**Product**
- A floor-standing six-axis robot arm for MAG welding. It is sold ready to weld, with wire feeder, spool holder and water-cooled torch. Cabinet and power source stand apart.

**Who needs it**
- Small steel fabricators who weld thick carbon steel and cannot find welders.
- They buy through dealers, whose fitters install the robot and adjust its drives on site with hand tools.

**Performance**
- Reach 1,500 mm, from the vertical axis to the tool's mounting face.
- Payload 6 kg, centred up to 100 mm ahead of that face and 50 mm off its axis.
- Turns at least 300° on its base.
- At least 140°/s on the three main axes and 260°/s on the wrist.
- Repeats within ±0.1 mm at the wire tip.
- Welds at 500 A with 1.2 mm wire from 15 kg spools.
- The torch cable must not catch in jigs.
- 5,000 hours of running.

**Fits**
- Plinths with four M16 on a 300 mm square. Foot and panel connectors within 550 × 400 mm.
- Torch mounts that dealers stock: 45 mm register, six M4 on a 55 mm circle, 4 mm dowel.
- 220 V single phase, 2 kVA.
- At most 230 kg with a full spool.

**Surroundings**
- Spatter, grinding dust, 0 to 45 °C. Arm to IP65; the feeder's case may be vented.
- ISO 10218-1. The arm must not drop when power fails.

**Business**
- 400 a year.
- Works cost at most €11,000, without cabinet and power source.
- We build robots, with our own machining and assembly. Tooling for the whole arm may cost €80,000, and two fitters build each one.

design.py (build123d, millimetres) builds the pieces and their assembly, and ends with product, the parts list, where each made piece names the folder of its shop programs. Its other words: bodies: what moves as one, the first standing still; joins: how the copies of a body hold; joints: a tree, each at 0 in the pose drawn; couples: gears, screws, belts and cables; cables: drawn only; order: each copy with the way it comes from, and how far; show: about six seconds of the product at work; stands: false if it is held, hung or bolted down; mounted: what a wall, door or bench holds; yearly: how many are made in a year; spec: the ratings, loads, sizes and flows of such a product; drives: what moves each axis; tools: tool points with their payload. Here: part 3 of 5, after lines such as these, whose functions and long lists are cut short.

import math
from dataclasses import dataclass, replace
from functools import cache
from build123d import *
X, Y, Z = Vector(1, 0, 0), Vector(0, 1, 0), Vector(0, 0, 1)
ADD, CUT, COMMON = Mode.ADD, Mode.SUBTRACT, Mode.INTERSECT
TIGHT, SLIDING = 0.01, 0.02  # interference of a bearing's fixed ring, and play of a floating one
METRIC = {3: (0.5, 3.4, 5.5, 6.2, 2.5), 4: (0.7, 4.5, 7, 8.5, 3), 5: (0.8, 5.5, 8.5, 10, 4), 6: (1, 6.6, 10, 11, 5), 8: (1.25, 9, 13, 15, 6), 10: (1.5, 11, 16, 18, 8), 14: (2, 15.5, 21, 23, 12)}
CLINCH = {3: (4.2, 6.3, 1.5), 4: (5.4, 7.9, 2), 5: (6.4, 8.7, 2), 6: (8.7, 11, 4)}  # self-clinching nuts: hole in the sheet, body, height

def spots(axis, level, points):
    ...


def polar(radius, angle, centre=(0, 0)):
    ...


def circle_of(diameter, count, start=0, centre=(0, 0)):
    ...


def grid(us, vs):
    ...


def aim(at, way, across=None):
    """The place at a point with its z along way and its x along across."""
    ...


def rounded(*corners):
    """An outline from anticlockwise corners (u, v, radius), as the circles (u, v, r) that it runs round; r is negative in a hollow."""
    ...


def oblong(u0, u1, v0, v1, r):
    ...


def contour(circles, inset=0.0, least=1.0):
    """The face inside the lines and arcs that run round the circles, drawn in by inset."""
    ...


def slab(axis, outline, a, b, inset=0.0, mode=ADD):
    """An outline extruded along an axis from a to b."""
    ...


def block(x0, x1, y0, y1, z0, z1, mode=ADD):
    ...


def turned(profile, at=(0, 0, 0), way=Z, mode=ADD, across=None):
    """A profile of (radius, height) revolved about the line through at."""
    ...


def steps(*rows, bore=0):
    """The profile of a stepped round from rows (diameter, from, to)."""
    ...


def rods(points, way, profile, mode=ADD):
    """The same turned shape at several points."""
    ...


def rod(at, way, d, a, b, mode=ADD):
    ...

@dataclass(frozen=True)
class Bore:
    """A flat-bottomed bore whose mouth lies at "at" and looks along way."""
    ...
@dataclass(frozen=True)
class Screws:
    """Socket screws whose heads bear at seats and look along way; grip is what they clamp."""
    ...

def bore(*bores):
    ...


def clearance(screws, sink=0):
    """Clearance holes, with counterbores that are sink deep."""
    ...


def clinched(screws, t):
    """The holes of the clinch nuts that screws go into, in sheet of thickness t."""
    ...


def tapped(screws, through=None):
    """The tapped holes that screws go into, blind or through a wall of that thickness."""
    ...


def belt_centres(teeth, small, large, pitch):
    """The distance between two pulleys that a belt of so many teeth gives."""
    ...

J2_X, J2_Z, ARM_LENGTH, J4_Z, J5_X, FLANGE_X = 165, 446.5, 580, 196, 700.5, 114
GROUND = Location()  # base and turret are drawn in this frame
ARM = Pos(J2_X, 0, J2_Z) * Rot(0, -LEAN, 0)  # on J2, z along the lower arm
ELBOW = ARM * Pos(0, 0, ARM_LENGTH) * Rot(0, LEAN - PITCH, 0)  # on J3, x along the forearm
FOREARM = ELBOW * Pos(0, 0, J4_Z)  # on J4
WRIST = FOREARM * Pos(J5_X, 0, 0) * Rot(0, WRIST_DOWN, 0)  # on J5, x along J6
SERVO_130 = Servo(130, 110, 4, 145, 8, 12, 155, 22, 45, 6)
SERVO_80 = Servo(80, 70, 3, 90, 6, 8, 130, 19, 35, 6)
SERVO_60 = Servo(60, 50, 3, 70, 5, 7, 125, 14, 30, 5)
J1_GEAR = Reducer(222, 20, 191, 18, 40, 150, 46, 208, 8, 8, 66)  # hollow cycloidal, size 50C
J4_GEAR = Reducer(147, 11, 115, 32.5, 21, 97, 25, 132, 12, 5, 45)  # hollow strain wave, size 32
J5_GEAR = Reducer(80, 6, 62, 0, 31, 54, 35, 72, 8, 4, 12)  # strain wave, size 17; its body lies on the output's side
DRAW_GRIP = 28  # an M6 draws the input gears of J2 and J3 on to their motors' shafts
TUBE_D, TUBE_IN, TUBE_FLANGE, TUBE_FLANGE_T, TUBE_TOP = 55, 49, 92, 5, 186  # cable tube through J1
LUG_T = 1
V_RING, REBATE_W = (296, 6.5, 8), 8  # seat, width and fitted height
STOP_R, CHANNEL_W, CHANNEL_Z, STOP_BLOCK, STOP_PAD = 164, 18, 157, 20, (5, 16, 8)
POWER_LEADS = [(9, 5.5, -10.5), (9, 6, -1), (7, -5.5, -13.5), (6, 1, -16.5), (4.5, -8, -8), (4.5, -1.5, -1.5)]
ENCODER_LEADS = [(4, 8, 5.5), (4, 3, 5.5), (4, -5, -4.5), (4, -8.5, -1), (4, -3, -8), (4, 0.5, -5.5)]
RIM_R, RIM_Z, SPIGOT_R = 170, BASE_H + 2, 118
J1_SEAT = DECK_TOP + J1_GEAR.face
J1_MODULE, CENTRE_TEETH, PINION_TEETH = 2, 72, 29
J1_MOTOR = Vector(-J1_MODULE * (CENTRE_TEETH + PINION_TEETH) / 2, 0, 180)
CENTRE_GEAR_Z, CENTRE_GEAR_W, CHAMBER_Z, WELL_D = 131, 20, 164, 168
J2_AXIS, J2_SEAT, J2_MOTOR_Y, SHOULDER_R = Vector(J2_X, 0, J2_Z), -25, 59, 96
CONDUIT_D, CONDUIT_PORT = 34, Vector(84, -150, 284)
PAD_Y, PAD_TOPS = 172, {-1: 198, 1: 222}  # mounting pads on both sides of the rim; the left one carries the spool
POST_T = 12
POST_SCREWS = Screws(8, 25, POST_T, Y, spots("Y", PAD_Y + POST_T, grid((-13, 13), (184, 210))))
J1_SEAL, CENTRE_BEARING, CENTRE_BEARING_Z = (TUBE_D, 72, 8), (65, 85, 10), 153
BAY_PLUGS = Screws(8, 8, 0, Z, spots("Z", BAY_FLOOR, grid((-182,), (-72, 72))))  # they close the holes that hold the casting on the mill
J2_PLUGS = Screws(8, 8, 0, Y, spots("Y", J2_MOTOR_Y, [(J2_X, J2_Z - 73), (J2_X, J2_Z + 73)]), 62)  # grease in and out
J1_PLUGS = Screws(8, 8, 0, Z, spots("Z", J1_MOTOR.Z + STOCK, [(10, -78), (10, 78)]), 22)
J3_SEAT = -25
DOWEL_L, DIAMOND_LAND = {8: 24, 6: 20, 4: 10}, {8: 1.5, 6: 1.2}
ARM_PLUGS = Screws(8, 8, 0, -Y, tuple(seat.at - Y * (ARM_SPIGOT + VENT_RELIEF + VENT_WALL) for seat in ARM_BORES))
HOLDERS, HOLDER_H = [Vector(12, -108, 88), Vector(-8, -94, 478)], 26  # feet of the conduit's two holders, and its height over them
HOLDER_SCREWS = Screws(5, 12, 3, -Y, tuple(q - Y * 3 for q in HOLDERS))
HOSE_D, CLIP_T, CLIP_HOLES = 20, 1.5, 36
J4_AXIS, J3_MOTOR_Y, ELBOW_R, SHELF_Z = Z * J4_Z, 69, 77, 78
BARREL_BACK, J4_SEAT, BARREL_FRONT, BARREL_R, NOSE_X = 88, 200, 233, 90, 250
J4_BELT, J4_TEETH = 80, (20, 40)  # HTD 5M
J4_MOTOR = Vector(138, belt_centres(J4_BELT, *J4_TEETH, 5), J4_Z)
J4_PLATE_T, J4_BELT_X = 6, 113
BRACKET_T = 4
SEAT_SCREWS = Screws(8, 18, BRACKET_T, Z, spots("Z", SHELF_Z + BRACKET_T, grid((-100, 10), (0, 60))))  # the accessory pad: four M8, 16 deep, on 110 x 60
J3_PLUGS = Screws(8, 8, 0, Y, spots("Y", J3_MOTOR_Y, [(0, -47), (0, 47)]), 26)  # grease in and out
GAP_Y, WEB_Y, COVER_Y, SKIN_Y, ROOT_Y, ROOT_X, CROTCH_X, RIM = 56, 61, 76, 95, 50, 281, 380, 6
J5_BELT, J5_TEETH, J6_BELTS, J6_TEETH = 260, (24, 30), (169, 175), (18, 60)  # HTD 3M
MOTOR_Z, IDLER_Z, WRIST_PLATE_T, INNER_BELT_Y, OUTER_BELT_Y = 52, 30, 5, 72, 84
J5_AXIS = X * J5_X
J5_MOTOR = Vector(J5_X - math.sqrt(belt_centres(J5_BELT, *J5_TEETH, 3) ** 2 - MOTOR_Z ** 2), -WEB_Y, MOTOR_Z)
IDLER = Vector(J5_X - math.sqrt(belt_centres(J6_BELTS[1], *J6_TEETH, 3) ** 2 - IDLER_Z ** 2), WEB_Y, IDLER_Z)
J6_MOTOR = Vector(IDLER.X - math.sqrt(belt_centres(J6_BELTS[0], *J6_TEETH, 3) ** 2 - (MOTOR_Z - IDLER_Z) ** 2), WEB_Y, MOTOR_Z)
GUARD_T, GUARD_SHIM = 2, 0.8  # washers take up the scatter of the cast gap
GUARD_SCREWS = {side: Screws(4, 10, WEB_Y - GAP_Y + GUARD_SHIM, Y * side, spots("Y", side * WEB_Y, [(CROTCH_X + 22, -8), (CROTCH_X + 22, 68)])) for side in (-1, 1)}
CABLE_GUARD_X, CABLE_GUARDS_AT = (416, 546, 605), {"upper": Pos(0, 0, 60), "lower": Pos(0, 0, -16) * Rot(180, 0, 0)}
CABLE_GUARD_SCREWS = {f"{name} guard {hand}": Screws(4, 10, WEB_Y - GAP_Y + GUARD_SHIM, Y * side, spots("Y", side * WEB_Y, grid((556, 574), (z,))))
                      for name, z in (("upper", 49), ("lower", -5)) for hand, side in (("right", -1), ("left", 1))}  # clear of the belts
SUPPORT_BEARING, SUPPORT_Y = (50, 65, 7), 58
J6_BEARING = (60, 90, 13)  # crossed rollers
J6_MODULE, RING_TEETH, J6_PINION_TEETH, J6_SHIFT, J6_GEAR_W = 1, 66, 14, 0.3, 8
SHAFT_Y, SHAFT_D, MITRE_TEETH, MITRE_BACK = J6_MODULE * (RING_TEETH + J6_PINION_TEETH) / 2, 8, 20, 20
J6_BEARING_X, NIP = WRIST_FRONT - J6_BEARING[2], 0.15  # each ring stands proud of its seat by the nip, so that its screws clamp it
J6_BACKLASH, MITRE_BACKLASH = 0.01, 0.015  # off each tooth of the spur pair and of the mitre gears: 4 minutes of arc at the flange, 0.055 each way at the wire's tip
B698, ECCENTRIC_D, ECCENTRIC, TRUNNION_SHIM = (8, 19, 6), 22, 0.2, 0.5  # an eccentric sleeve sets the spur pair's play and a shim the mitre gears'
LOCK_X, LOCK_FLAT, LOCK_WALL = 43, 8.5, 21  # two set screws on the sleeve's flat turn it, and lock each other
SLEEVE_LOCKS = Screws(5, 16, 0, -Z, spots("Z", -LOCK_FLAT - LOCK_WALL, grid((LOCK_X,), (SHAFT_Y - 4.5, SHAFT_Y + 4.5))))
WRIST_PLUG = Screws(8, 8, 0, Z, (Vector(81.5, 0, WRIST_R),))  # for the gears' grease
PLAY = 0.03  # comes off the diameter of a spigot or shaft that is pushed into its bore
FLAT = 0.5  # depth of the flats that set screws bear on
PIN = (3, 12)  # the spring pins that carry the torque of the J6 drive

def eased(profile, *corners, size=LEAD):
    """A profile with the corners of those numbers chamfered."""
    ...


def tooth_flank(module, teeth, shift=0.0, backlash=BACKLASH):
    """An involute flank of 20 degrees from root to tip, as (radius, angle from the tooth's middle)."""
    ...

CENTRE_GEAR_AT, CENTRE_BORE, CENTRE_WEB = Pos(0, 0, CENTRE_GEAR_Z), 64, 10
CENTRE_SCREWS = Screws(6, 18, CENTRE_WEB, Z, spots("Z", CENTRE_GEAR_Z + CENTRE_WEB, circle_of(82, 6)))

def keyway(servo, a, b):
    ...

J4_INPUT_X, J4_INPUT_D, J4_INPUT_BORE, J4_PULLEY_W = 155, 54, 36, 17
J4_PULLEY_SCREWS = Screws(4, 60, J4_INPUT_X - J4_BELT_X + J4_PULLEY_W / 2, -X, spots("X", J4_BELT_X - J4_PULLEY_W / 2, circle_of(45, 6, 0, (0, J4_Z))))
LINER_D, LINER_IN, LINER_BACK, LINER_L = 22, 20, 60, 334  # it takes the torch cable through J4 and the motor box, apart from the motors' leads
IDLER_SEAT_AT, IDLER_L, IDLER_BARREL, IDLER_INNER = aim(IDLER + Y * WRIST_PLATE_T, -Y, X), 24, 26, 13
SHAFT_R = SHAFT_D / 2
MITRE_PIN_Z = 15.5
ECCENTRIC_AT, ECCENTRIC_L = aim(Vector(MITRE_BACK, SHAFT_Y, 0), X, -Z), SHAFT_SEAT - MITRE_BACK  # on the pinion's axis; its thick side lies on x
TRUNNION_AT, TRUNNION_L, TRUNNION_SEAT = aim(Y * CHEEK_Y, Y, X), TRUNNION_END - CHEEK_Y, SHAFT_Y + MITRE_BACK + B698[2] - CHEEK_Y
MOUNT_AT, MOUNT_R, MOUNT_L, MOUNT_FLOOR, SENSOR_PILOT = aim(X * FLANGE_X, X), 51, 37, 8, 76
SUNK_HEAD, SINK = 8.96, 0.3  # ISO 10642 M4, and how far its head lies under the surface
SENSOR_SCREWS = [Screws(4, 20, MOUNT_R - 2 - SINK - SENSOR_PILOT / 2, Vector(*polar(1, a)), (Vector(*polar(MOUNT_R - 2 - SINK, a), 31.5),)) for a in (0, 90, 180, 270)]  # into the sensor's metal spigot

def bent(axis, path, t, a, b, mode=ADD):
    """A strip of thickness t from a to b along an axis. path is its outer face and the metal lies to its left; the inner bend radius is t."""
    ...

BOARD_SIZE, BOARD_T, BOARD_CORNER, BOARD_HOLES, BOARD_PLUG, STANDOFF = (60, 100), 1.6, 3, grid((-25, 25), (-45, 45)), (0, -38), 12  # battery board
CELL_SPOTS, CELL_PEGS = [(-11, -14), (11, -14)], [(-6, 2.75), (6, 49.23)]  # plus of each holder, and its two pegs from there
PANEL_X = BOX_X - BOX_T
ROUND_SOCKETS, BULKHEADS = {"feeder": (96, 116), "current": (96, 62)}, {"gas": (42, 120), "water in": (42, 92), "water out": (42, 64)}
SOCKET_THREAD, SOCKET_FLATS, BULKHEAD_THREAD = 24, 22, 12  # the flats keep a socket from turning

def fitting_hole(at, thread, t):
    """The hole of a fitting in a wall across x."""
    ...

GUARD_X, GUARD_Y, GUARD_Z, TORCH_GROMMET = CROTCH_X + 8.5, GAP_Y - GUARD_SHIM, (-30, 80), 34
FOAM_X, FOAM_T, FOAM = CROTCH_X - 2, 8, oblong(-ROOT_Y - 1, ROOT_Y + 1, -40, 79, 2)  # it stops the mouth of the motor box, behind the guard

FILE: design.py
def make_motor_guard():
    with BuildPart() as p:
        bent("Z", [(GUARD_X + 22, GUARD_Y), (GUARD_X, GUARD_Y), (GUARD_X, -GUARD_Y), (GUARD_X + 22, -GUARD_Y)], GUARD_T, *GUARD_Z)
        block(GUARD_X + 2 * GUARD_T + 3, GUARD_X + 30, -60, 60, -40, -16, CUT)
        rod(X * GUARD_X, X, TORCH_GROMMET, 0, GUARD_T, CUT)
        for screws in GUARD_SCREWS.values():
            clinched(screws, GUARD_T)
    return p.part


def make_cable_guard():
    """Drawn with its outer face on z = 0; its tail passes between the ribs of the forearm's floor."""
    tail, start, end = CABLE_GUARD_X
    with BuildPart() as p:
        bent("X", [(GUARD_Y, -19), (GUARD_Y, 0), (-GUARD_Y, 0), (-GUARD_Y, -19)], GUARD_T, start, end)
        slab("Z", rounded((tail, -33, 6), (start + 10, -50, 1), (start + 10, 50, 1), (tail, 33, 6)), -GUARD_T, 0)
        for hand in ("right", "left"):
            clinched(CABLE_GUARD_SCREWS[f"upper guard {hand}"].seen_from(CABLE_GUARDS_AT["upper"]), GUARD_T)
    return p.part


def make_guard_seal():
    with BuildPart() as p:
        slab("X", FOAM, FOAM_X, FOAM_X + FOAM_T)
        rod(X * FOAM_X, X, LINER_D - 1, 0, FOAM_T, CUT)
    return p.part


# The wire feeder, in the elbow's frame
FEEDER_X, FEEDER_Y, FEEDER_L, FEEDER_W, FEEDER_Z, EAVES_Z, RIDGE_Z, RIDGE_Y = -147, 10, 302, 190, 112, 292, 318, 40
TRAY_T, HOOD_T = 2, 1.5
TRAY_FLOOR, TRAY_BACK, TRAY_FRONT, TRAY_SIDE = FEEDER_Z + TRAY_T, FEEDER_X - FEEDER_L / 2 + 1, FEEDER_X + FEEDER_L / 2 - 1, FEEDER_W / 2 - HOOD_T
BRACKET_X, BRACKET_Y = (-152, -30, 24), (-36, 77)
TRAY_SCREWS = Screws(6, 10, TRAY_T, Z, spots("Z", TRAY_FLOOR, grid((-138, -44), (BRACKET_Y[0] - 15, BRACKET_Y[1] + 15))))
DRIVE_AT = Vector(FEEDER_X - 20, 0, J4_Z)  # middle of the four rolls
DRIVE_SCREWS = Screws(5, 12, 6, Z, spots("Z", TRAY_FLOOR + 6, grid((DRIVE_AT.X - 55, DRIVE_AT.X + 55), (-14,))))
FOOT_SPOTS = spots("Z", FEEDER_Z, grid((FEEDER_X - 132, FEEDER_X + 132), (FEEDER_Y - 78, FEEDER_Y + 78)))
FOOT_STUDS = Screws(5, 4, 0, -Z, FOOT_SPOTS)
RAIL_X, RAIL_Y, RAIL_PITCH, RAIL_HOLES = (-246, -158), -58, 14, [(6, 12, 96), (3, 5, 102)]  # two rows of holes: diameter, first place, height
RAIL_SCREWS = Screws(4, 6, TRAY_T, -Z, spots("Z", FEEDER_Z - TRAY_T, grid((-236, -168), (RAIL_Y + 16,))))
HOOD_AT = [Pos(FEEDER_X, FEEDER_Y, 0) * Rot(0, 0, turn) for turn in (0, 180)]
HOOD_SCREWS = {side: Screws(4, 6, HOOD_T, Y * side, spots("Y", FEEDER_Y + side * FEEDER_W / 2, grid((FEEDER_X - 100, FEEDER_X + 100), (126,)))) for side in (-1, 1)}
HINGE_X, HINGE_T = (FEEDER_X - 76, FEEDER_X + 76), 1.5
HINGE_SCREWS = Screws(3, 5, HINGE_T, Z, spots("Z", RIDGE_Z + HINGE_T, grid([x + u for x in HINGE_X for u in (-7, 7)], (FEEDER_Y - 11, FEEDER_Y + 11))))
HINGE_LEAVES = {-1: HINGE_SCREWS.only(0, 2, 4, 6), 1: HINGE_SCREWS.only(1, 3, 5, 7)}
LOUVRES, LOUVRE = grid((-81, 0, 81), (150, 170, 244, 264)), (68, 11, 5)  # length, width, height
FEEDER_PORTS = {"wire": (TRAY_BACK, 0, J4_Z, BULKHEAD_THREAD), "socket": (TRAY_BACK, -52, 164, SOCKET_THREAD), "back": (TRAY_BACK, -52, 130, BULKHEAD_THREAD),
                "torch": (TRAY_FRONT, 0, J4_Z, SOCKET_THREAD), "front": (TRAY_FRONT, -52, 130, BULKHEAD_THREAD)}
CONNECTOR_EARS, CONNECTOR_L, PLUG_D, PLUG_IN, PLUG_L = 22, 56, 18, 30, 36  # the torch's plug is no thicker than its cable, so both draw out through J4 toward the wrist
CONNECTOR_SCREWS = Screws(4, 8, 4, X, spots("X", TRAY_FRONT + 4, grid((0,), (J4_Z - CONNECTOR_EARS, J4_Z + CONNECTOR_EARS))))
GABLE_SCREWS = {"front": Screws(4, 6, 0, X, spots("X", TRAY_FRONT, [(-52, 153)])), "back": Screws(4, 6, 0, -X, spots("X", TRAY_BACK, [(-12, 226)]))}  # earthing points of the case
WIRE_TUBE, WIRE_TUBE_FROM = (5, 2), 52  # it guides the wire from the drive to the torch's plug
WIRE_TUBE_L = TRAY_FRONT + CONNECTOR_L - PLUG_IN - DRIVE_AT.X - WIRE_TUBE_FROM


def make_feeder_bracket():
    (right, left), t = BRACKET_Y, BRACKET_T
    with BuildPart() as p:
        bent("X", [(right - 26, FEEDER_Z - t), (right - t, FEEDER_Z - t), (right - t, SHELF_Z), (left + t, SHELF_Z), (left + t, FEEDER_Z - t), (left + 26, FEEDER_Z - t)], t, *BRACKET_X[:2])
        slab("Z", oblong(BRACKET_X[1] - 10, BRACKET_X[2], right + 22, left - 7, 6), SHELF_Z, SHELF_Z + t)
        clearance(SEAT_SCREWS)
        clinched(TRAY_SCREWS, t)
    return p.part


def make_feeder_tray():
    t, right, left = TRAY_T, FEEDER_Y - TRAY_SIDE, FEEDER_Y + TRAY_SIDE
    gable = rounded((right - 10, FEEDER_Z - 10, 1), (left + 10, FEEDER_Z - 10, 1), (left + 10, EAVES_Z - 8, 1), (FEEDER_Y + RIDGE_Y, RIDGE_Z - 2.5, 4), (FEEDER_Y - RIDGE_Y, RIDGE_Z - 2.5, 4), (right - 10, EAVES_Z - 8, 1))
    with BuildPart() as p:
        bent("Y", [(TRAY_BACK, RIDGE_Z), (TRAY_BACK, FEEDER_Z), (TRAY_FRONT, FEEDER_Z), (TRAY_FRONT, RIDGE_Z)], t, right + 2.5 * t, left - 2.5 * t)
        slab("X", gable, TRAY_BACK - 1, TRAY_FRONT + 1, mode=COMMON)
        bent("X", [(right, 136), (right, FEEDER_Z), (left, FEEDER_Z), (left, 136)], t, TRAY_BACK + 2.5 * t, TRAY_FRONT - 2.5 * t)
        for x, y, z, thread in FEEDER_PORTS.values():
            fitting_hole(Vector(x, y, z), thread, t)
        clearance(TRAY_SCREWS)
        for screws in (DRIVE_SCREWS, RAIL_SCREWS, FOOT_STUDS, CONNECTOR_SCREWS, *GABLE_SCREWS.values(), *HOOD_SCREWS.values()):
            clinched(screws, t)
    return p.part


def make_feeder_hood():
    """One half of the hood; its louvres open downward."""
    (long, wide, high), side = LOUVRE, -FEEDER_W / 2
    with BuildPart() as p:
        bent("X", [(-0.5, RIDGE_Z), (-RIDGE_Y, RIDGE_Z), (side, EAVES_Z), (side, FEEDER_Z + 2)], HOOD_T, -FEEDER_L / 2, FEEDER_L / 2)
        for sunk, mode in ((0, ADD), (HOOD_T, CUT)):
            hood = Solid(Shell([Face(Wire.make_polygon(f)) for f in louvre_faces(long, wide, high)]))
            add([Pos(x, side + sunk, z) * hood for x, z in LOUVRES], mode=mode)
        clearance(HOOD_SCREWS[-1].seen_from(HOOD_AT[0]))
        clinched(HINGE_LEAVES[-1].seen_from(HOOD_AT[0]), HOOD_T)
    return p.part


def louvre_faces(long, wide, high):
    a, b, c, d = (-long / 2, 0, -wide / 2), (long / 2, 0, -wide / 2), (long / 2, 0, wide / 2), (-long / 2, 0, wide / 2)
    e, f = (high - long / 2, -high, -wide / 2), (long / 2 - high, -high, -wide / 2)
    return [(d, c, b, a), (a, b, f, e), (b, c, f), (c, d, e, f), (d, a, e)]


def make_cable_rail():
    with BuildPart() as p:
        bent("X", [(RAIL_Y + 24, FEEDER_Z), (RAIL_Y, FEEDER_Z), (RAIL_Y, 90)], TRAY_T, *RAIL_X)
        for d, x, z in RAIL_HOLES:
            rods(spots("Y", RAIL_Y, [(RAIL_X[0] + x + RAIL_PITCH * k, z) for k in range(6)]), Y, steps((d, 0, TRAY_T)), CUT)
        clearance(RAIL_SCREWS)
    return p.part


# The spool holder on the turret's left
SPOOL, POST_W, CONDUIT_ARM_T, CONDUIT_ARM_ANGLE, CONDUIT_ARM_L, CONDUIT_ARM_W = Vector(0, 246, 460), 48, 4, 146, 194, 98
CONDUIT_ARM_AT = aim(SPOOL + Y * CONDUIT_ARM_T, -Y, X) * Rot(0, 0, CONDUIT_ARM_ANGLE)  # x runs out along the arm
CONDUIT_ARM_SCREWS = Screws(6, 12, CONDUIT_ARM_T, Y, spots("Y", SPOOL.Y + CONDUIT_ARM_T, grid((-12, 12), (422,))))
AXLE_SCREWS = Screws(6, 12, CONDUIT_ARM_T, -Y, spots("Y", SPOOL.Y, circle_of(74, 3, 90, (SPOOL.X, SPOOL.Z))))
POST_HOLE = Bore(Vector(-10, SPOOL.Y, 375), Y, 8.5, POST_T, 0)
WIRE_OUT = 64  # from the arm to the middle of the spool


def make_spool_post():
    with BuildPart() as p:
        bent("X", [(PAD_Y + POST_T, RIM_Z + 2), (PAD_Y + POST_T, 230), (SPOOL.Y, 300), (SPOOL.Y, 434)], POST_T, -POST_W / 2, POST_W / 2)
        clearance(POST_SCREWS)
        bore(POST_HOLE)
        tapped(CONDUIT_ARM_SCREWS, through=POST_T)
    return p.part


def make_conduit_arm():
    t = CONDUIT_ARM_T
    with BuildPart() as p:
        bent("Y", [(CONDUIT_ARM_L, -WIRE_OUT - 22), (CONDUIT_ARM_L, t), (0, t)], t, -CONDUIT_ARM_W / 2, CONDUIT_ARM_W / 2)
        extrude(contour(oblong(-62, 62, -48, 48, 3)).rotate(Axis.Z, -CONDUIT_ARM_ANGLE), t, dir=Z)
        rod(Z * 0, Z, 12, 0, t, CUT)
        rod(Vector(CONDUIT_ARM_L, 0, -WIRE_OUT), -X, BULKHEAD_THREAD + 0.5, 0, t, CUT)
        clearance(AXLE_SCREWS.seen_from(CONDUIT_ARM_AT))
        clearance(CONDUIT_ARM_SCREWS.seen_from(CONDUIT_ARM_AT))
    return p.part


def make_battery_board():
    with BuildPart() as p:
        slab("Z", oblong(-BOARD_SIZE[0] / 2, BOARD_SIZE[0] / 2, -BOARD_SIZE[1] / 2, BOARD_SIZE[1] / 2, BOARD_CORNER), 0, BOARD_T)
        rods(spots("Z", 0, BOARD_HOLES), Z, steps((3.2, 0, BOARD_T)), CUT)
        rods(spots("Z", 0, [(x + u, y + v) for x, y in CELL_SPOTS for u, v in CELL_PEGS]), Z, steps((2.64, 0, BOARD_T)), CUT)
    return p.part


# ================================================================ bought pieces

@cache
def socket_screw(d, length):
    """ISO 4762."""
    _, _, head, _, key = METRIC[d]
    with BuildPart() as p:
        turned([(0, -length), (d / 2, -length), (d / 2, 0), (head / 2, 0), (head / 2, 0.9 * d), (head / 2 - 0.1 * d, d), (0, d)])
        extrude(Plane.XY.offset(d) * hexagon(key), -0.55 * d, mode=CUT)
    return p.part


@cache
def set_screw(d, length):
    """ISO 4026."""
    with BuildPart() as p:
        turned([(0, -length), (0.38 * d, -length), (d / 2, 0.12 * d - length), (d / 2, 0), (0, 0)])
        extrude(hexagon(d / 2), -0.45 * d, dir=Z, mode=CUT)
    return p.part


@cache
def sunk_screw(d, length):
    """ISO 10642."""
    with BuildPart() as p:
        turned([(0, -length), (d / 2, -length), (d / 2, (d - SUNK_HEAD) / 2), (SUNK_HEAD / 2, 0), (0, 0)])
        extrude(hexagon(2.5), -0.45 * d, dir=Z, mode=CUT)
    return p.part


@cache
def washer(size):
    hole, outside, t = size
    return round_piece(steps((outside, 0, t), bore=hole))


def dowel(d):
    """ISO 2338."""
    return round_piece(eased(steps((d, 0, DOWEL_L[d])), 1, 2, size=0.1 * d))


def diamond_pin(d):
    """A round shank, and a head whose flanks fall away at 30 degrees from two lands on x, so that it has room along y."""
    shank, r, land, slope = DOWEL_L[d] / 2, (d - PLAY) / 2, DIAMOND_LAND[d] / 2, math.tan(math.radians(30))
    ridge = land + math.sqrt(r ** 2 - land ** 2) * slope
    with BuildPart() as p:
        turned(eased(steps((d + 2 * TIGHT, 0, shank), (2 * r, shank, DOWEL_L[d])), 1, 4, size=0.1 * d))
        with BuildSketch(Plane.XY.offset(shank)):
            Circle(d)
            Polygon((ridge / slope, 0), (0, ridge), (-ridge / slope, 0), (0, -ridge), align=None, mode=CUT)
        extrude(amount=shank, mode=CUT)
    return p.part


def buffer(stops):
    d, high, stud = stops.buffer
    return round_piece(eased(steps((stud, -10, 0), (d, 0, high)), 4, size=1.5))


def make_stop_pad():
    thick, wide, high = STOP_PAD
    with BuildPart() as p:
        slab("Z", rounded((-wide / 2, 0, 2), (wide / 2, 0, 2), (wide / 2, thick, 1), (-wide / 2, thick, 1)), 0, high)
    return p.part


def make_v_ring():
    """Drawn as fitted, with its lip bent down."""
    r, wide, high = V_RING[0] / 2, *V_RING[1:]
    return round_piece([(r, 0), (r + wide - 1, 0), (r + wide - 1, 4.5), (r + 2, 5), (r + wide, high - 0.8), (r + wide, high), (r + wide - 1, high), (r, 5.8)])


def make_spring_pin():
    """ISO 8752, as fitted, round its middle; its slot faces -y."""
    d, length = PIN
    with BuildPart() as p:
        turned(eased(steps((d, -length / 2, length / 2), bore=0.6 * d), 1, 2, size=0.3))
        block(-0.18, 0.18, -d, 0, -length, length, CUT)
    return p.part


@cache
def clinch_nut(d):
    hole, body, height = CLINCH[d]
    return round_piece(steps((hole, -0.9, 0), (body, 0, height), bore=d))


def hexagon(flats):
    return Face(Wire.make_polygon(circle_of(flats / math.cos(math.pi / 6), 6)))


def round_piece(profile):
    with BuildPart() as p:
        turned(profile)
    return p.part


def servo_body(s, a, b):
    """A length of the motor's body, with its corners relieved for the flange screws."""
    block(-s.frame / 2, s.frame / 2, -s.frame / 2, s.frame / 2, a, b)
    inner = s.circle / math.sqrt(8) - METRIC[s.screw][2] / 2 - 0.6
    for u, v in grid((-1, 1), (-1, 1)):
        slab("Z", oblong(*sorted((u * inner, u * s.frame)), *sorted((v * inner, v * s.frame)), s.screw * 0.8), a, b, mode=CUT)


def servo_sections(s):
    """Where the stator and the brake end, and the radius of the rotor."""
    return -round(0.6 * s.length), -round(0.81 * s.length), round(0.24 * s.frame)


def servo_sockets(s):
    """The mouths of the power and brake socket and of the encoder socket, the way that they look, and their size. On the 130 frame both look along its side."""
    stator, brake, _ = servo_sections(s)
    if s.frame < 60:
        way = Vector(1, 1).normalized()
        return way * 24 + Z * (stator + 10), way * 23 + Z * (brake - 9), way, 7
    power, signal = stator + 0.16 * s.frame, (brake - s.length) / 2
    if s is SERVO_130:
        return Vector(82, 26, power), Vector(0, 45, signal), Y, POWER_PLUG[0]
    return Vector(0.62 * s.frame, 0, power), Vector(0.5 * s.frame, 0, signal), X, 0.18 * s.frame


POWER_PLUG = (23, 10, 34)  # M23: thread, its length, and the plug's length beyond it


def make_power_plug():
    d, deep, long = POWER_PLUG
    with BuildPart() as p:
        turned(steps((d + 4, -deep, 6), (d, 6, long - 10), (16, long - 10, long)))
        turned(steps((d, -deep, 0), (9.2, 0, long)), mode=CUT)
    return p.part


@cache
def servo_stator(s):
    stator, _, rotor = servo_sections(s)
    power, _, way, size = servo_sockets(s)
    with BuildPart() as p:
        servo_body(s, stator, -s.flange)
        slab("Z", oblong(-s.frame / 2, s.frame / 2, -s.frame / 2, s.frame / 2, 0.19 * s.frame if s.frame > 100 else 0.08 * s.frame), -s.flange, 0)
        turned(eased(steps((s.pilot - PLAY, 0, s.spigot)), 2, size=0.3))
        if s is SERVO_130:  # an angled socket
            block(s.frame / 2 - 1, power.X + 13, -14, power.Y - POWER_PLUG[1], power.Z - 14, power.Z + 14)
            rod(power, way, size, -POWER_PLUG[1], 0)
        else:
            rods([power], way, steps((1.3 * size, -0.25 * s.frame, -0.06 * s.frame), (size, -0.06 * s.frame, 0)))
        turned(steps((2 * rotor + 1, stator, -s.flange - 4), (s.shaft + 3.1, -s.flange - 4, s.spigot)), mode=CUT)
        rods(spots("Z", 0, circle_of(s.circle, 4, 45)), Z, steps((METRIC[s.screw][1], -s.flange, 0)), CUT)
    return p.part


@cache
def servo_brake(s):
    stator, brake, rotor = servo_sections(s)
    with BuildPart() as p:
        servo_body(s, brake, stator)
        turned(steps((s.shaft + 0.1, brake, stator - 6), (2.6 * rotor + 1, stator - 6, stator)), mode=CUT)
    return p.part


@cache
def servo_encoder(s):
    _, brake, _ = servo_sections(s)
    _, socket, way, size = servo_sockets(s)
    with BuildPart() as p:
        turned(eased(steps((min(0.85 * s.frame, 72), -s.length, brake)), 1, size=0.04 * s.frame))
        rod(socket, way, 0.85 * size, -min(0.35 * s.frame, 30), 0)
        rod(Z * brake, Z, 0.4 * s.frame, -8, 0, CUT)
    return p.part


@cache
def servo_rotor(s):
    """Shaft with its key or flat, magnets, brake disc and code disc."""
    stator, brake, rotor = servo_sections(s)
    with BuildPart() as p:
        turned(steps((0.36 * s.frame, brake - 4, brake - 2), (s.shaft, brake - 2, stator - 5.5), (2.6 * rotor, stator - 5.5, stator - 1), (2 * rotor, stator - 1, -s.flange - 4.5), (s.shaft + 3, -s.flange - 4.5, s.spigot + 2 * bool(s.key)),
                     (s.shaft, s.spigot + 2 * bool(s.key), s.reach)))
        if s.key:
            slab("X", [(0, s.spigot + 4 + s.key / 2, s.key / 2), (0, s.reach - 2 - s.key / 2, s.key / 2)], 0, s.shaft / 2 + 2.5)
        else:
            block(s.shaft / 2 - FLAT, s.shaft, -s.shaft, s.shaft, 6, s.reach, CUT)
        if s in (SERVO_130, SERVO_80):
            rod(Z * s.reach, Z, 6, -16, 0, CUT)
    return p.part


WAVE_D = 40  # wave generator of the J5 reducer
O_RING, O_RING_Z = 2.5, -7  # cord, and its place on a reducer's pilot


@cache
def reducer_case(g):
    with BuildPart() as p:
        body = g.pilot - PLAY
        turned(eased(steps(*([(body, -g.depth, 0)] if g.depth else []), (g.outer, 0, g.flange), (body, g.flange, g.nose)), *([1] if g.depth else [4])))
        if g.depth:
            turned(steps((g.pilot + 1, O_RING_Z - 1.7, O_RING_Z + 1.7), bore=g.pilot - 1.6 * O_RING), mode=CUT)
        if g in (J4_GEAR, J5_GEAR):  # closed at the input
            turned(steps((g.bore, -g.depth, 6), (g.output + 0.8, 6, g.nose)), mode=CUT)
        else:
            turned(steps((g.output + 0.2, -g.depth, 2), (g.output + 12.2, 2, 12), (g.output + 0.2, 12, g.nose)), mode=CUT)
        rods(spots("Z", 0, circle_of(g.circle, g.count)), Z, steps((METRIC[g.screw][1], 0, g.flange)), CUT)
    return p.part


def reducer_output(g, screws, pin=None):
    """The carrier; screws are the ones that go into it, and pin the place of its dowel, in the unit's frame."""
    with BuildPart() as p:
        d = g.output - PLAY
        if g in (J4_GEAR, J5_GEAR):
            turned(eased(steps((d, 6.4, g.face)), 2))
        else:  # the ridge is its pair of angular contact bearings
            turned(eased(steps((d, -g.depth, 2.1), (d + 12, 2.1, 11.9), (d, 11.9, g.face)), 6))
        if g is J1_GEAR:
            turned(steps((g.bore + 8.2, -0.1, 8.1)), mode=CUT)
        if g is J5_GEAR:
            turned(eased(steps((20 - PLAY, g.face, g.face + 3)), 2))
            rod(Z * 0, Z, WAVE_D + 0.2, 6, 14.1, CUT)
        rod(Z * 0, Z, g.bore, -g.depth, g.face if g in (J1_GEAR, J4_GEAR) else g.face - 8, CUT)
        tapped(screws)
        if pin:
            bore(Bore(pin.at, Z, pin.d, DOWEL_L[pin.d] / 2 + 1))
    return p.part


def draw_bolt(s):
    return Screws(6, 40, DRAW_GRIP, Z, (Z * (s.reach + DRAW_GRIP),))


def input_gear(g, s, reach):
    """The input gear of a cycloidal reducer, bored for the motor whose flange lies reach below the reducer's seat."""
    with BuildPart() as p:
        turned(steps((s.shaft + 14, s.spigot + 2 - reach, s.reach + 4 - reach), (g.bore - 0.4, s.reach + 4 - reach, g.face - 8.3)))
        rod(Z * -reach, Z, s.shaft, 0, s.reach + 1, CUT)
        keyway(s, -reach, s.reach - reach)
        clearance(draw_bolt(s).seen_from(Pos(0, 0, reach)), sink=reach)
    return p.part


def make_j1_reducer_input():
    """The hollow input gear of the J1 reducer, with its bearing and the flange that takes the centre gear; its z runs down from the reducer's seat."""
    seat = J1_SEAT - CENTRE_GEAR_Z
    with BuildPart() as p:
        turned(steps((CENTRE_BORE - PLAY, seat - 6, seat), (96, seat, -J1_GEAR.depth - 0.5), (J1_GEAR.bore - 0.2, -J1_GEAR.depth - 0.5, 0), (J1_GEAR.bore + 8, 0, 8), bore=TUBE_D + 2))
        tapped(CENTRE_SCREWS.seen_from(J1_AT), through=CENTRE_GEAR_Z - J1_SEAT - J1_GEAR.depth - 0.5)
    return p.part


def make_j4_reducer_input():
    with BuildPart() as p:
        turned(steps((J4_INPUT_D - PLAY, J4_INPUT_X - J4_SEAT, -J4_GEAR.depth - 0.4), (J4_GEAR.bore - 0.8, -J4_GEAR.depth - 0.4, J4_GEAR.face - 1), bore=J4_INPUT_BORE))
        tapped(J4_PULLEY_SCREWS.seen_from(J4_AT), through=J4_SEAT - J4_GEAR.depth - 0.4 - J4_INPUT_X)
    return p.part


def make_j5_reducer_input():
    with BuildPart() as p:
        turned(steps((SHAFT_D, -19, 0), (J5_GEAR.bore - 0.2, 0, 6.1), (WAVE_D, 6.1, 14), (J5_GEAR.bore - 0.2, 14, J5_GEAR.face - 8.3)))
        block(SHAFT_R - FLAT, SHAFT_D, -SHAFT_D, SHAFT_D, -19, -6, CUT)
    return p.part


def o_ring(g):
    return Solid.make_torus(g.pilot / 2 - 0.3 * O_RING, O_RING / 2)


def face_ring(d, cord):
    return Solid.make_torus((d + cord) / 2, cord / 2)


def in_groove(groove):
    return aim(groove.at - groove.way * groove.depth / 2, groove.way)


RACES = {B698: (11.5, 6), SUPPORT_BEARING: (56, 7), CENTRE_BEARING: (71, 10), J6_BEARING: (74, 13)}  # outside of the inner ring


@cache
def inner_ring(size):
    d, _, width = size
    race = RACES[size][0]
    return round_piece(steps((race, 0, width), bore=d) if d < 20 else steps((race, 0, 0.3 * width), (race + 3, 0.3 * width, 0.7 * width), (race, 0.7 * width, width), bore=d))


@cache
def outer_ring(size):
    d, outside, width = size
    race = RACES[size][0] / 2
    groove = [(race + 0.05, width - 0.3), (race + 0.05, 0.3)] if d < 20 else [(race + 0.05, width - 0.3), (race + 0.05, 0.7 * width + 0.05), (race + 1.55, 0.7 * width + 0.05), (race + 1.55, 0.3 * width - 0.05), (race + 0.05, 0.3 * width - 0.05), (race + 0.05, 0.3)]
    land = race + (outside / 2 - race) * 0.5
    return round_piece([(land, 0.3), (land, 0), (outside / 2, 0), (outside / 2, width), (land, width), (land, width - 0.3), *groove])


def lip_seal(size):
    d, outside, width = size
    r, k = outside / 2, min((outside - d) / 12, 1)
    return round_piece([(r, 0), (r, width), (d / 2 + k, width), (d / 2 + k, width / 2), (d / 2, 2 * k), (d / 2 + 2 * k, k), (d / 2 + 2.5 * k, width - 1.5 * k), (r - 1.5 * k, width - 1.5 * k), (r - 1.5 * k, 0)])


def end_cap(d, width):
    return round_piece([(0, width), (d / 2, width), (d / 2, 0), (d / 2 - 1.5, 0), (d / 2 - 1.5, width - 1.2), (0, width - 1.2)])


HTD = {3: (0.38, 0.8, 1.15, 0.95), 5: (0.57, 1.2, 2.05, 1.55)}  # pitch line over the teeth, back of the belt, tooth height, half width


@cache
def pulley(teeth, pitch, face, hole, flanges=False, pinned=False):
    """A toothed pulley round the middle of its teeth, with a groove on x and its hub toward -z."""
    over, _, high, half = HTD[pitch]
    r, rim = teeth * pitch / math.tau - over, 1 * flanges
    with BuildPart() as p:
        rod(Z * 0, Z, 2 * r, -face / 2, face / 2)
        groove = contour([(r - high - 0.15 + half + 0.1, 0, half + 0.1), (r + 1, 0, half + 0.5)], least=0.5)
        extrude([Pos(0, 0, -face / 2) * groove.rotate(Axis.Z, 360 * k / teeth) for k in range(teeth)], face, dir=Z, mode=CUT)
        if flanges:
            rods([Z * (face / 2 + 0.5), Z * (-face / 2 - 0.5)], Z, steps((2 * r + 4, -0.5, 0.5)))
        if hole == J4_INPUT_BORE:
            rod(Z * (-face / 2), Z, J4_INPUT_D - PLAY, -3, 0)
            rods(spots("Z", 0, circle_of(45, 6)), Z, steps((METRIC[4][1], -face, face)), CUT)
        else:
            rod(Z * (-face / 2 - rim), Z, 11.5 if hole == SHAFT_D else 24, -1 if hole == SHAFT_D else -9.5, 0)
            rod(Z * 0, X if hole == SHAFT_D else Y, 3, (-r - 1) * pinned, r + 1, CUT)
        rod(Z * 0, Z, hole, -30, 30, CUT)
        if hole == SERVO_60.shaft:
            keyway(SERVO_60, -30, 30)
    return p.part


@dataclass(frozen=True)
class Belt:
    """A toothed belt from a large pulley, which is placed at "large", to a small one whose axis runs through "small"."""
    teeth: int
    pulleys: tuple
    pitch: int
    width: float
    large: Location
    small: Vector

    @property
    def place(self):
        frame = Plane(self.large)
        reach = self.small - frame.origin
        return aim(frame.origin, frame.z_dir, reach - frame.z_dir * reach.dot(frame.z_dir))

    @property
    def phase(self):
        """How far the first tooth lies along the belt from the back of the large pulley."""
        turn = Plane(self.place).x_dir.get_signed_angle(Plane(self.large).x_dir, Plane(self.large).z_dir)
        return (turn - 180) / 360 * self.pulleys[1] * self.pitch % self.pitch

    @property
    def centres(self):
        return belt_centres(self.teeth, *self.pulleys, self.pitch)

    @property
    def small_pulley(self):
        """The place of the small pulley, turned so that its grooves take the teeth."""
        return self.place * Pos(self.centres, 0, 0) * Rot(0, 0, (self.phase - self.teeth * self.pitch / 2) % self.pitch / (self.pulleys[0] * self.pitch) * 360)

    def point(self, s, out):
        """The point that lies s along the pitch line, and out from it."""
        (small, large), length = (n * self.pitch / math.tau for n in self.pulleys), self.teeth * self.pitch
        side, s = (1, s % length) if s % length <= length / 2 else (-1, -s % length)
        wrap = math.pi / 2 + math.asin((large - small) / self.centres)
        if s > length / 2 - small * (math.pi - wrap):
            a = (length / 2 - s) / small
            return self.centres + (small + out) * math.cos(a), -side * (small + out) * math.sin(a)
        a, run = min(s / large, wrap), max(s - large * wrap, 0)
        return -(large + out) * math.cos(a) + run * math.sin(a), -side * ((large + out) * math.sin(a) + run * math.cos(a))


def toothed_belt(b):
    over, back, high, half = HTD[b.pitch]
    tooth = [(-half, 0.03), (-0.5 * half, 0.9 * high), (0.5 * half, 0.9 * high), (half, 0.03)]
    small, large = (n * b.pitch / math.tau for n in b.pulleys)
    with BuildPart() as p:
        slab("Z", [(0, 0, large + back), (b.centres, 0, small + back)], -b.width / 2, b.width / 2)
        inside = Wire.make_polygon([(*b.point(b.phase + k * b.pitch + u, 0.06 - over - h), -b.width / 2) for k in range(b.teeth) for u, h in tooth])
        extrude(Face(inside), b.width, dir=Z, mode=CUT)
    return p.part


def make_mitre_gear():
    """Module 1, 20 teeth, round the apex of its pitch cone; a tooth and the pin's hole lie on x."""
    cone, side = MITRE_TEETH / math.sqrt(2), math.sqrt(0.5)
    flank = tooth_flank(1, 2 * cone, backlash=MITRE_BACKLASH)

    def gap(size):
        half = [(r - cone, 180 / MITRE_TEETH - t * math.sqrt(2)) for r, t in [*flank, (flank[-1][0] + 0.5, flank[-1][1])]]
        points = [(h, 180 / MITRE_TEETH + s * t) for s, row in ((-1, half[::-1]), (1, half)) for h, t in row]
        return [Vector(*polar((cone + h) * side, t), (cone - h) * side) * size for h, t in points]

    heel, toe = [((cone + h) * side, (cone - h) * side) for h in (1, -2.2)], 0.68
    with BuildPart() as p:
        turned([(SHAFT_R, 8.2), (heel[1][0] * toe, 8.2), (heel[0][0] * toe, heel[0][1] * toe), heel[0], heel[1], (7, heel[1][1]), (7, MITRE_BACK - 1), (5.7, MITRE_BACK - 1), (5.7, MITRE_BACK), (SHAFT_R, MITRE_BACK)])
        cutter = Solid.make_loft([Wire.make_polygon([plane_of_gap(q, size) for q in gap(size)]) for size in (0.55, 1.1)], ruled=True)
        add([cutter.rotate(Axis.Z, 360 * k / MITRE_TEETH) for k in range(MITRE_TEETH)], mode=CUT)
        rod(Z * MITRE_PIN_Z, X, PIN[0], -8, 8, CUT)
    return p.part


def plane_of_gap(point, size):
    """A point of a tooth gap, moved along its line from the apex on to the plane across that gap."""
    along = Vector(*polar(1, 180 / MITRE_TEETH), 1).normalized()
    return point * (size * MITRE_TEETH / math.sqrt(2) / point.dot(along))


def rectangular_socket(span):
    with BuildPart() as p:
        slab("Z", oblong(-span / 2 - 5, span / 2 + 5, -21.5, 21.5, 4), 0, 4)
        slab("Z", oblong(7 - span / 2, span / 2 - 7, -19, 19, 4), 4, 11)
        slab("Z", oblong(9 - span / 2, span / 2 - 9, -17, 17, 3), -24, 0)
        slab("Z", oblong(10 - span / 2, span / 2 - 10, -16, 16, 2), 3, 11, mode=CUT)
        rods(spots("Z", 3, grid([(k - 5.5) * (span - 34) / 11 for k in range(12)], (-7, 7))), Z, steps((2.5, 0, 6)))
        rods(spots("Z", 0, grid((-span / 2, span / 2), (-16, 16))), Z, steps((METRIC[4][1], 0, 4)), CUT)
    return p.part


def panel_fitting(thread, rows, hole, flats=0):
    """A fitting whose collar bears on z = 0, with its thread below; rows are its outer steps."""
    with BuildPart() as p:
        turned(steps((thread, -14, 0), *rows))
        if flats:
            extrude(hexagon(flats), rows[0][2], dir=Z)
        if thread == SOCKET_THREAD:
            for side in (-1, 1):
                block(*sorted((side * SOCKET_FLATS / 2, side * thread)), -thread, thread, -14, 0, CUT)
        rod(Z * 0, Z, hole[0], hole[1], 100, CUT)
    return p.part


def panel_nut(thread):
    with BuildPart() as p:
        extrude(hexagon(thread + 5), 4, dir=Z)
        rod(Z * 0, Z, thread, 0, 4, CUT)
    return p.part


PLUG_LOCK = Screws(5, 16, 0, X, (Vector(PLUG_D / 2 + 16, 0, CONNECTOR_L - 12),))


def make_torch_connector():
    """The feeder's torch socket; current and water come in at its side, wire and gas from behind. A set screw clamps the torch's plug in it."""
    with BuildPart() as p:
        add(panel_fitting(SOCKET_THREAD, [(26, 0, CONNECTOR_L)], (WIRE_TUBE[0] + 0.05, -14)))
        slab("Z", [(0, -CONNECTOR_EARS, 6), (0, 0, 16), (0, CONNECTOR_EARS, 6), (0, 0, 16)], 0, CONNECTOR_SCREWS.grip)
        rod(Z * 32, -X, 24, 8, 22)
        rod(PLUG_LOCK.seats[0], X, 12, -16, -3)
        bore(Bore(Z * CONNECTOR_L, Z, PLUG_D + 0.05, PLUG_IN, 1), Bore(Z * -14, -Z, WIRE_TUBE[0] + 0.05, 40), Bore(PLUG_LOCK.seats[0], X, PLUG_LOCK.d, 18, 0))
        rods(spots("Z", 0, grid((0,), (-CONNECTOR_EARS, CONNECTOR_EARS))), Z, steps((METRIC[4][1], 0, CONNECTOR_SCREWS.grip)), CUT)
    return p.part


def make_gas_valve():
    """A solenoid valve that is screwed on the thread of the front coupling."""
    with BuildPart() as p:
        block(-10, 10, -10, 10, 0, 34)
        rod(Z * 22, Y, 20, 10, 36)
        turned(steps((BULKHEAD_THREAD, 0, 13), (4, 13, 34)), mode=CUT)
    return p.part


def sleeve(hole, inside, depth, lip=False):
    """A rubber sleeve or grommet with its collar on z = 0; one without a lip is squeezed in its hole by 15 % of its wall."""
    body = hole if lip else hole + 0.15 * (hole - inside)
    return round_piece(steps(*([(hole + 3, -depth - 2, -depth)] if lip else []), (body, -depth, 0), (hole + 5, 0, 2.5), bore=inside))


def gland(hole, depth, leads):
    """A slit rubber insert that is squeezed in its hole and grips each lead (diameter, x, y); the slits are not drawn"""
    body, collar, lead_in = round(1.063 * hole, 1), hole + 5, 1.5
    with BuildPart() as p:
        turned([(0, -depth), (body / 2 - lead_in, -depth), (body / 2, lead_in - depth), (body / 2, 0), (collar / 2, 0), (collar / 2, 2.5), (0, 2.5)])
        for d, u, v in leads:
            rod(Vector(u, v), Z, d, -depth, 2.5, CUT)
    return p.part


GLAND_DEPTH = 6
TURRET_GLAND_LEADS = [(POWER_LEADS[1][0], 4, 0), (ENCODER_LEADS[1][0], -6, 0)]
ELBOW_GLAND_LEADS = [(leads[2 + k][0], 8 * encoder - 4, 4.5 - 9 * k) for encoder, leads in enumerate((POWER_LEADS, ENCODER_LEADS)) for k in range(2)]


def make_conduit_holder():
    """Its rib, which catches in a groove of the conduit, and its lid are not drawn"""
    r = CONDUIT_D / 2
    with BuildPart() as p:
        slab("Y", [(-8, 3, 3), (8, 3, 3), (0, HOLDER_H, r + 3)], -9, 9)
        rod(Z * HOLDER_H, Y, CONDUIT_D, -9, 9, CUT)
        block(-11, 11, -9, 9, HOLDER_H, 2 * HOLDER_H, CUT)
        clearance(HOLDER_SCREWS.only(0).seen_from(aim(HOLDERS[0], -Y)), sink=12)
    return p.part


def make_tube_bush():
    r = TUBE_IN / 2
    return round_piece([(r - 2, -12), (r, -12), (r, 0), (r + 4, 0), (r + 4, 3), (r + 1, 3), (r - 1.2, 1.8), (r - 2, -0.5)])


def make_cable_bush():
    """It lines the ring gear, and a barb of 0.4 catches behind that."""
    return round_piece([(17.5, -29), (18.6, -29), (19.4, -26), (19, -26), (19, 0), (21.5, 0), (21.5, 2.5), (17.5, 2.5)])


def make_saddle_clip():
    r = HOSE_D / 2 + 0.3
    with BuildPart() as p:
        slab("Y", [(0, r, r + CLIP_T), (0, -r, r + CLIP_T)], -4.5, 4.5)
        block(-CLIP_HOLES / 2 - 5, CLIP_HOLES / 2 + 5, -4.5, 4.5, 0, CLIP_T)
        slab("Y", [(0, r, r), (0, -r, r)], -5, 5, mode=CUT)
        split(bisect_by=Plane.XY, keep=Keep.TOP)
        rods(spots("Z", 0, grid((-CLIP_HOLES / 2, CLIP_HOLES / 2), (0,))), Z, steps((METRIC[4][1], 0, CLIP_T)), CUT)
    return p.part


def make_earth_lug():
    with BuildPart() as p:
        slab("Z", [(0, 0, 6), (-10, 0, 2.5)], 0, LUG_T)
        rod(Vector(0, 0, 3), -X, 6, 10, 20)
        rod(Z * 0, Z, 6.4, 0, LUG_T, CUT)
    return p.part


def make_earth_nut():
    """ISO 4032 M6."""
    with BuildPart() as p:
        extrude(hexagon(10), 5.2, dir=Z)
        turned(eased(steps((11.6, 0, 5.2), bore=6), 1, 2, size=0.7), mode=COMMON)
    return p.part


def make_hinge():
    with BuildPart() as p:
        block(-13, 13, -17, 17, 0, HINGE_T)
        rod(Z * 4.5, X, 8, -13, 13)
        rods(spots("Z", 0, grid((-7, 7), (-11, 11))), Z, steps((METRIC[3][1], 0, HINGE_T)), CUT)
    return p.part


ROLL_D, ROLL_SPAN, ROLL_GEAR, FEED_PINION = 30, 50, 31.5, 18
ROLL_SPOTS = spots("Y", 0, grid((-ROLL_SPAN / 2, ROLL_SPAN / 2), (-ROLL_D / 2 - 0.6,)))


def make_wire_drive():
    """Frame, pressure arms with their rolls, wire guides and the 24 V gearmotor, round the middle of the four rolls."""
    foot = TRAY_FLOOR - J4_Z
    with BuildPart() as p:
        slab("Y", oblong(-66, 66, foot, 46, 4), 17, 29)
        block(-66, 66, -24, 29, foot, foot + 6)
        turned(eased(steps((64, 29, 58), (104, 58, 90)), 3, 4, size=5), Z * -16, Y)
        for side in (-1, 1):
            block(*sorted((side * 8, side * 62)), 7, 17, 8, 40)
            rod(Vector(side * ROLL_SPAN / 2, 0, ROLL_D / 2 + 0.6), Y, ROLL_D, -6, 7)
            rods([Vector(side * 56, 12, 40)], Z, steps((8, 0, 14), (16, 14, 40)))
            block(*sorted((side * 46, side * 66)), -7, 17, -7, 7)
        rods([Z * 0], X, steps((WIRE_TUBE[1], -70, WIRE_TUBE_FROM), (WIRE_TUBE[0] + 0.05, WIRE_TUBE_FROM, 70)), CUT)
        rods([*ROLL_SPOTS, Z * ROLL_SPOTS[0].Z], Y, steps((10.1, 17, 28)), CUT)
        clearance(DRIVE_SCREWS.seen_from(Pos(DRIVE_AT)))
    return p.part


def make_feed_roll():
    r = ROLL_D / 2
    return round_piece([(0, -6), (r, -6), (r, -0.8), (r - 0.5, 0), (r, 0.8), (r, 7.5), (ROLL_GEAR / 2, 7.5), (ROLL_GEAR / 2, 16.8), (5, 16.8), (5, 27.8), (0, 27.8)])


SPOOL_W, SPOOL_D, SPOOL_BORE, SPOOL_FROM, GUARD_R = 103, 280, 52, 16, 169  # spool along its axle, from the conduit arm
SPOOL_TO, AXLE_L = SPOOL_FROM + SPOOL_W, SPOOL_FROM + SPOOL_W + 12


def make_spool_axle():
    with BuildPart() as p:
        fixing = AXLE_SCREWS.seen_from(SPOOL_AT)
        slab("Z", [(q.X, q.Y, 8) for q in reversed(fixing.seats)], 0, 9)
        turned(steps((24, 9, 40), (28, 40, 50), (24, 50, AXLE_L)))
        rod(Z * AXLE_L, Z, 8, -20, 0, CUT)
        tapped(fixing, through=9)
    return p.part


def make_spool_hub():
    with BuildPart() as p:
        turned(steps((70, 9, SPOOL_FROM), (SPOOL_BORE - 1, SPOOL_FROM, SPOOL_TO), (48, SPOOL_TO, SPOOL_TO + 10)))
        turned(steps((24.2, 9, 39.9), (28.2, 39.9, 50.1), (24.2, 50.1, AXLE_L)), mode=CUT)
    return p.part


def make_spool():
    with BuildPart() as p:
        r = SPOOL_D / 2
        turned([(76, 0), (r, 0), (r, 4), (r - 8, 4), (r - 8, SPOOL_W - 4), (r, SPOOL_W - 4), (r, SPOOL_W), (76, SPOOL_W)])
        turned(steps((SPOOL_BORE + 8, 0, SPOOL_W), bore=SPOOL_BORE))
        add([Solid.make_box(50, 4, SPOOL_W, Plane((28, -2, 0))).rotate(Axis.Z, a) for a in range(30, 390, 60)])
    return p.part

def make_spool_cover():
    with BuildPart() as p:
        turned([(4.5, AXLE_L), (GUARD_R - 14, AXLE_L), (GUARD_R - 5, AXLE_L - 9), (GUARD_R - 2, 6), (GUARD_R, 6), (GUARD_R - 3, AXLE_L - 8), (GUARD_R - 13, AXLE_L + 2), (4.5, AXLE_L + 2)])
        way = Plane(SPOOL_AT).to_local_coords(SPOOL_AT.position + Plane(CONDUIT_ARM_AT).x_dir)
        rod(Z * WIRE_OUT, way, 60, GUARD_R - 20, GUARD_R + 5, CUT)
    return p.part


def make_cover_knob():
    with BuildPart() as p:
        turned(eased(steps((8, -16, 0), (20, 0, 8), (40, 8, 18)), 6, size=2))
        rods(spots("Z", 8, circle_of(46, 6)), Z, steps((12, 0, 10)), CUT)
    return p.part


# The torch, along the wrist's x
SENSOR_X, HOLDER_X, NECK_X, BEND_X, NECK_ANGLE, NECK_BEND, NECK_D, NECK_TIP = FLANGE_X + MOUNT_L, 234, 299, 354, 28, 70, 18, 81
NOZZLE_AT = Pos(BEND_X, 0, 0) * Rot(0, NECK_ANGLE, 0) * aim(X * NECK_TIP, X)
NOZZLE_L, STICK_OUT = 93, 12


def make_collision_sensor():
    with BuildPart() as p:
        turned([(17, -22), (SENSOR_PILOT / 2 - 0.03, -22), (SENSOR_PILOT / 2 - 0.03, 0), (47, 0), (47, 23), (45.5, 24), (45.5, 25), (48, 26), (48, 31), (46, 33), (46, 50), (31, 66), (31, 81), (29, 83), (14, 83), (14, 60), (17, 57)])
        for s in SENSOR_SCREWS:
            tapped(s.seen_from(Pos(0, 0, MOUNT_L)))
        rod(Z * 16, Vector(*polar(1, 215)), 4, 42, 48, CUT)
    return p.part


def make_torch_holder():
    with BuildPart() as p:
        turned([(6, -20), (14, -20), (14, 0), (22, 0), (22, 28), (16, NECK_X - HOLDER_X - 2), (NECK_D / 2, NECK_X - HOLDER_X - 2), (NECK_D / 2, 20), (6, 20)])
        rod(Vector(0, 21, 10), X, 10, -14, 14)  # the clamping screw
        rod(Vector(-20, -7, 10), X, 7, -2.5, 3)
    return p.part


def make_torch_neck():
    """Drawn from the face of its collar."""
    knee = Vector(0, 0, BEND_X - NECK_X)
    out = Vector(0, -math.sin(math.radians(NECK_ANGLE)), math.cos(math.radians(NECK_ANGLE)))
    end = knee + out * NECK_TIP
    with BuildPart() as p:
        with BuildLine() as path:
            FilletPolyline(Z * (HOLDER_X + 20 - NECK_X), knee, end, radius=NECK_BEND)
        with BuildSketch(Plane.XY.offset(HOLDER_X + 20 - NECK_X)):
            Circle(NECK_D / 2)
            Circle(3, mode=CUT)
        sweep(path=path.line)
        turned(steps((33, -2, 0), bore=NECK_D - 1))
        rods([end], out, steps((21, -16, 0), (13, 0, 22), bore=6))
    return p.part


TORCH_PARTS = {  # along the nozzle, from the end of the neck
    "collar": steps((18.5, 0, 10), bore=13), "insulator": steps((18.5, 10, 21), (15.5, 21, 22), bore=13),
    "nozzle": [(7.75, 21), (9.25, 21), (9.25, 42), (8.8, 43), (9.25, 44), (9.25, NOZZLE_L - 1), (8.6, NOZZLE_L), (7.75, NOZZLE_L)],
    "diffuser": steps((15.5, 22, 34), bore=10), "holder": [(2, 22), (5, 22), (5, 34), (6.5, 34), (6.5, 44), (5.8, 58), (5, 58), (5, 46), (2, 46)],
    "tip": [(0.7, 46), (5, 46), (5, 66), (3, NOZZLE_L - 2), (0.7, NOZZLE_L - 2)]}


def make_gas_diffuser():
    with BuildPart() as p:
        turned(TORCH_PARTS["diffuser"])
        rods(spots("Z", 22, circle_of(13, 8)), Z, steps((1.5, 0, 12)), CUT)
    return p.part


# ================================================================ places, each in the frame of its link

J1_AT = aim(Z * J1_SEAT, -Z) * Rot(0, 0, 22.5)
J2_AT = aim(J2_AXIS + Y * J2_SEAT, -Y) * Rot(0, 0, 11.25)
J3_AT = aim(Y * J3_SEAT, -Y)
J4_AT = aim(J4_AXIS + X * J4_SEAT, X) * Rot(0, 0, 15)
J5_AT = aim(J5_AXIS - Y * (WEB_Y + J5_GEAR.flange), Y) * Rot(0, 0, 22.5)
SPOOL_AT = aim(SPOOL + Y * CONDUIT_ARM_T, Y)
J1_MOTOR_AT, J2_MOTOR_AT, J3_MOTOR_AT = aim(J1_MOTOR, -Z, Y), aim(J2_AXIS + Y * J2_MOTOR_Y, -Y, -X), aim(Y * J3_MOTOR_Y, -Y, X)
J4_MOTOR_AT, J5_MOTOR_AT, J6_MOTOR_AT = aim(J4_MOTOR, -X, -Z), aim(J5_MOTOR, -Y, -X), aim(J6_MOTOR, Y, -Z)
J1_PINION_AT = Pos(J1_MOTOR.X, 0, CENTRE_GEAR_Z - 1) * Rot(0, 0, 180 / PINION_TEETH)
J1_ROTOR_AT = Pos(J1_MOTOR) * Rot(0, 0, 180 / PINION_TEETH) * Rot(180, 0, 0)
PINION_TURN = 180 / J6_PINION_TEETH
PINION_SHAFT_AT = aim(Vector(J6_BEARING_X - 1, SHAFT_Y, 0), -X, Y) * Rot(0, 0, -PINION_TURN)
MITRE_AT = [aim(Y * SHAFT_Y, X, Y) * Rot(0, 0, PINION_TURN), aim(Y * SHAFT_Y, Y, X) * Rot(0, 0, -PINION_TURN - 180 / MITRE_TEETH)]
CROSS_SHAFT_AT = MITRE_AT[1] * Pos(0, 0, OUTER_BELT_Y + 6 - 42 - SHAFT_Y)

# The belts, and so the pulleys, in the product's frame
J4_DRIVE = Belt(J4_BELT, J4_TEETH, 5, 15, ELBOW * aim(J4_AXIS + X * J4_BELT_X, -X), (ELBOW * Pos(J4_MOTOR)).position)
J5_DRIVE = Belt(J5_BELT, J5_TEETH, 3, 9, FOREARM * J5_AT * Pos(0, 0, -13) * Rot(180, 0, 0), (FOREARM * Pos(J5_MOTOR)).position)
J6_SECOND = Belt(J6_BELTS[1], J6_TEETH, 3, 9, WRIST * MITRE_AT[1] * Pos(0, 0, OUTER_BELT_Y - SHAFT_Y), (FOREARM * Pos(IDLER)).position)
J6_FIRST = Belt(J6_BELTS[0], J6_TEETH, 3, 9, J6_SECOND.small_pulley * Pos(0, 0, INNER_BELT_Y - OUTER_BELT_Y), (FOREARM * Pos(J6_MOTOR)).position)
J4_ROTOR_AT = J4_DRIVE.small_pulley * Pos(0, 0, J4_BELT_X - J4_MOTOR.X)
J5_ROTOR_AT = J5_DRIVE.small_pulley * Pos(0, 0, -J5_GEAR.flange - 13)
J6_ROTOR_AT = J6_FIRST.small_pulley * Pos(0, 0, WEB_Y - INNER_BELT_Y)
IDLER_SHAFT_AT = J6_SECOND.small_pulley * Pos(0, 0, WEB_Y + WRIST_PLATE_T - IDLER_INNER - B698[2] - OUTER_BELT_Y)
B698_AT = [*(FOREARM * IDLER_SEAT_AT * Pos(0, 0, z) for z in (0, IDLER_INNER)), *(WRIST * TRUNNION_AT * Pos(0, 0, z - B698[2]) for z in (TRUNNION_SEAT, TRUNNION_L)),
           *(WRIST * ECCENTRIC_AT * Pos(0, 0, z) for z in (0, ECCENTRIC_L - 2 * B698[2], ECCENTRIC_L - B698[2]))]
SUPPORT_AT = WRIST * aim(Y * SUPPORT_Y, Y)
CENTRE_BEARING_AT = Pos(0, 0, CENTRE_BEARING_Z)
ON_FLAT = aim(X * (SHAFT_R - FLAT + 3), X)
SET_SCREWS_AT = [J4_DRIVE.small_pulley * aim(Y * (SERVO_60.shaft / 2 + 3), Y), *(at * ON_FLAT for at in (J5_DRIVE.small_pulley, J5_DRIVE.large, J6_FIRST.small_pulley))]
LOCKS_AT = [WRIST * aim(q + Z * (LOCK_WALL - SLEEVE_LOCKS.length), -Z) for q in SLEEVE_LOCKS.seats]
PLUGGED = [(GROUND, J1_PLUGS), (GROUND, J2_PLUGS), (ELBOW, J3_PLUGS), (GROUND, BAY_PLUGS), (ARM, ARM_PLUGS), (WRIST, WRIST_PLUG)]
POWER_PLUGS_AT = [at * aim(servo_sockets(SERVO_130)[0], Y) for at in (J1_MOTOR_AT, J2_MOTOR_AT)]
STOP_PADS_AT = [Pos(-STOP_R + 0.5, side * STOP_BLOCK / 2, CHANNEL_Z) * Rot(0, 0, 90 - 90 * side) for side in (-1, 1)]
OUTPUTS_SEEN = [ARM.inverse() * J2_AT, ARM.inverse() * ELBOW * J3_AT]  # the two reducers, from the lower arm
PINS_AT = [at * aim(Z * 0, X, Z) for at in (J6_FIRST.large, J6_SECOND.small_pulley, J6_SECOND.large, *(WRIST * gear * Pos(0, 0, MITRE_PIN_Z) for gear in MITRE_AT))]
GUARD_SHIMS_AT = [FOREARM * aim(q - s.way * s.grip, s.way) for s in (*GUARD_SCREWS.values(), *CABLE_GUARD_SCREWS.values()) for q in s.seats]
PORT_AT = {name: ELBOW * aim((x, y, z), X if x > FEEDER_X else -X, Y) for name, (x, y, z, _) in FEEDER_PORTS.items()}
PANEL_AT = {name: aim((PANEL_X, y, z), -X) for name, (y, z) in (ROUND_SOCKETS | BULKHEADS).items()}
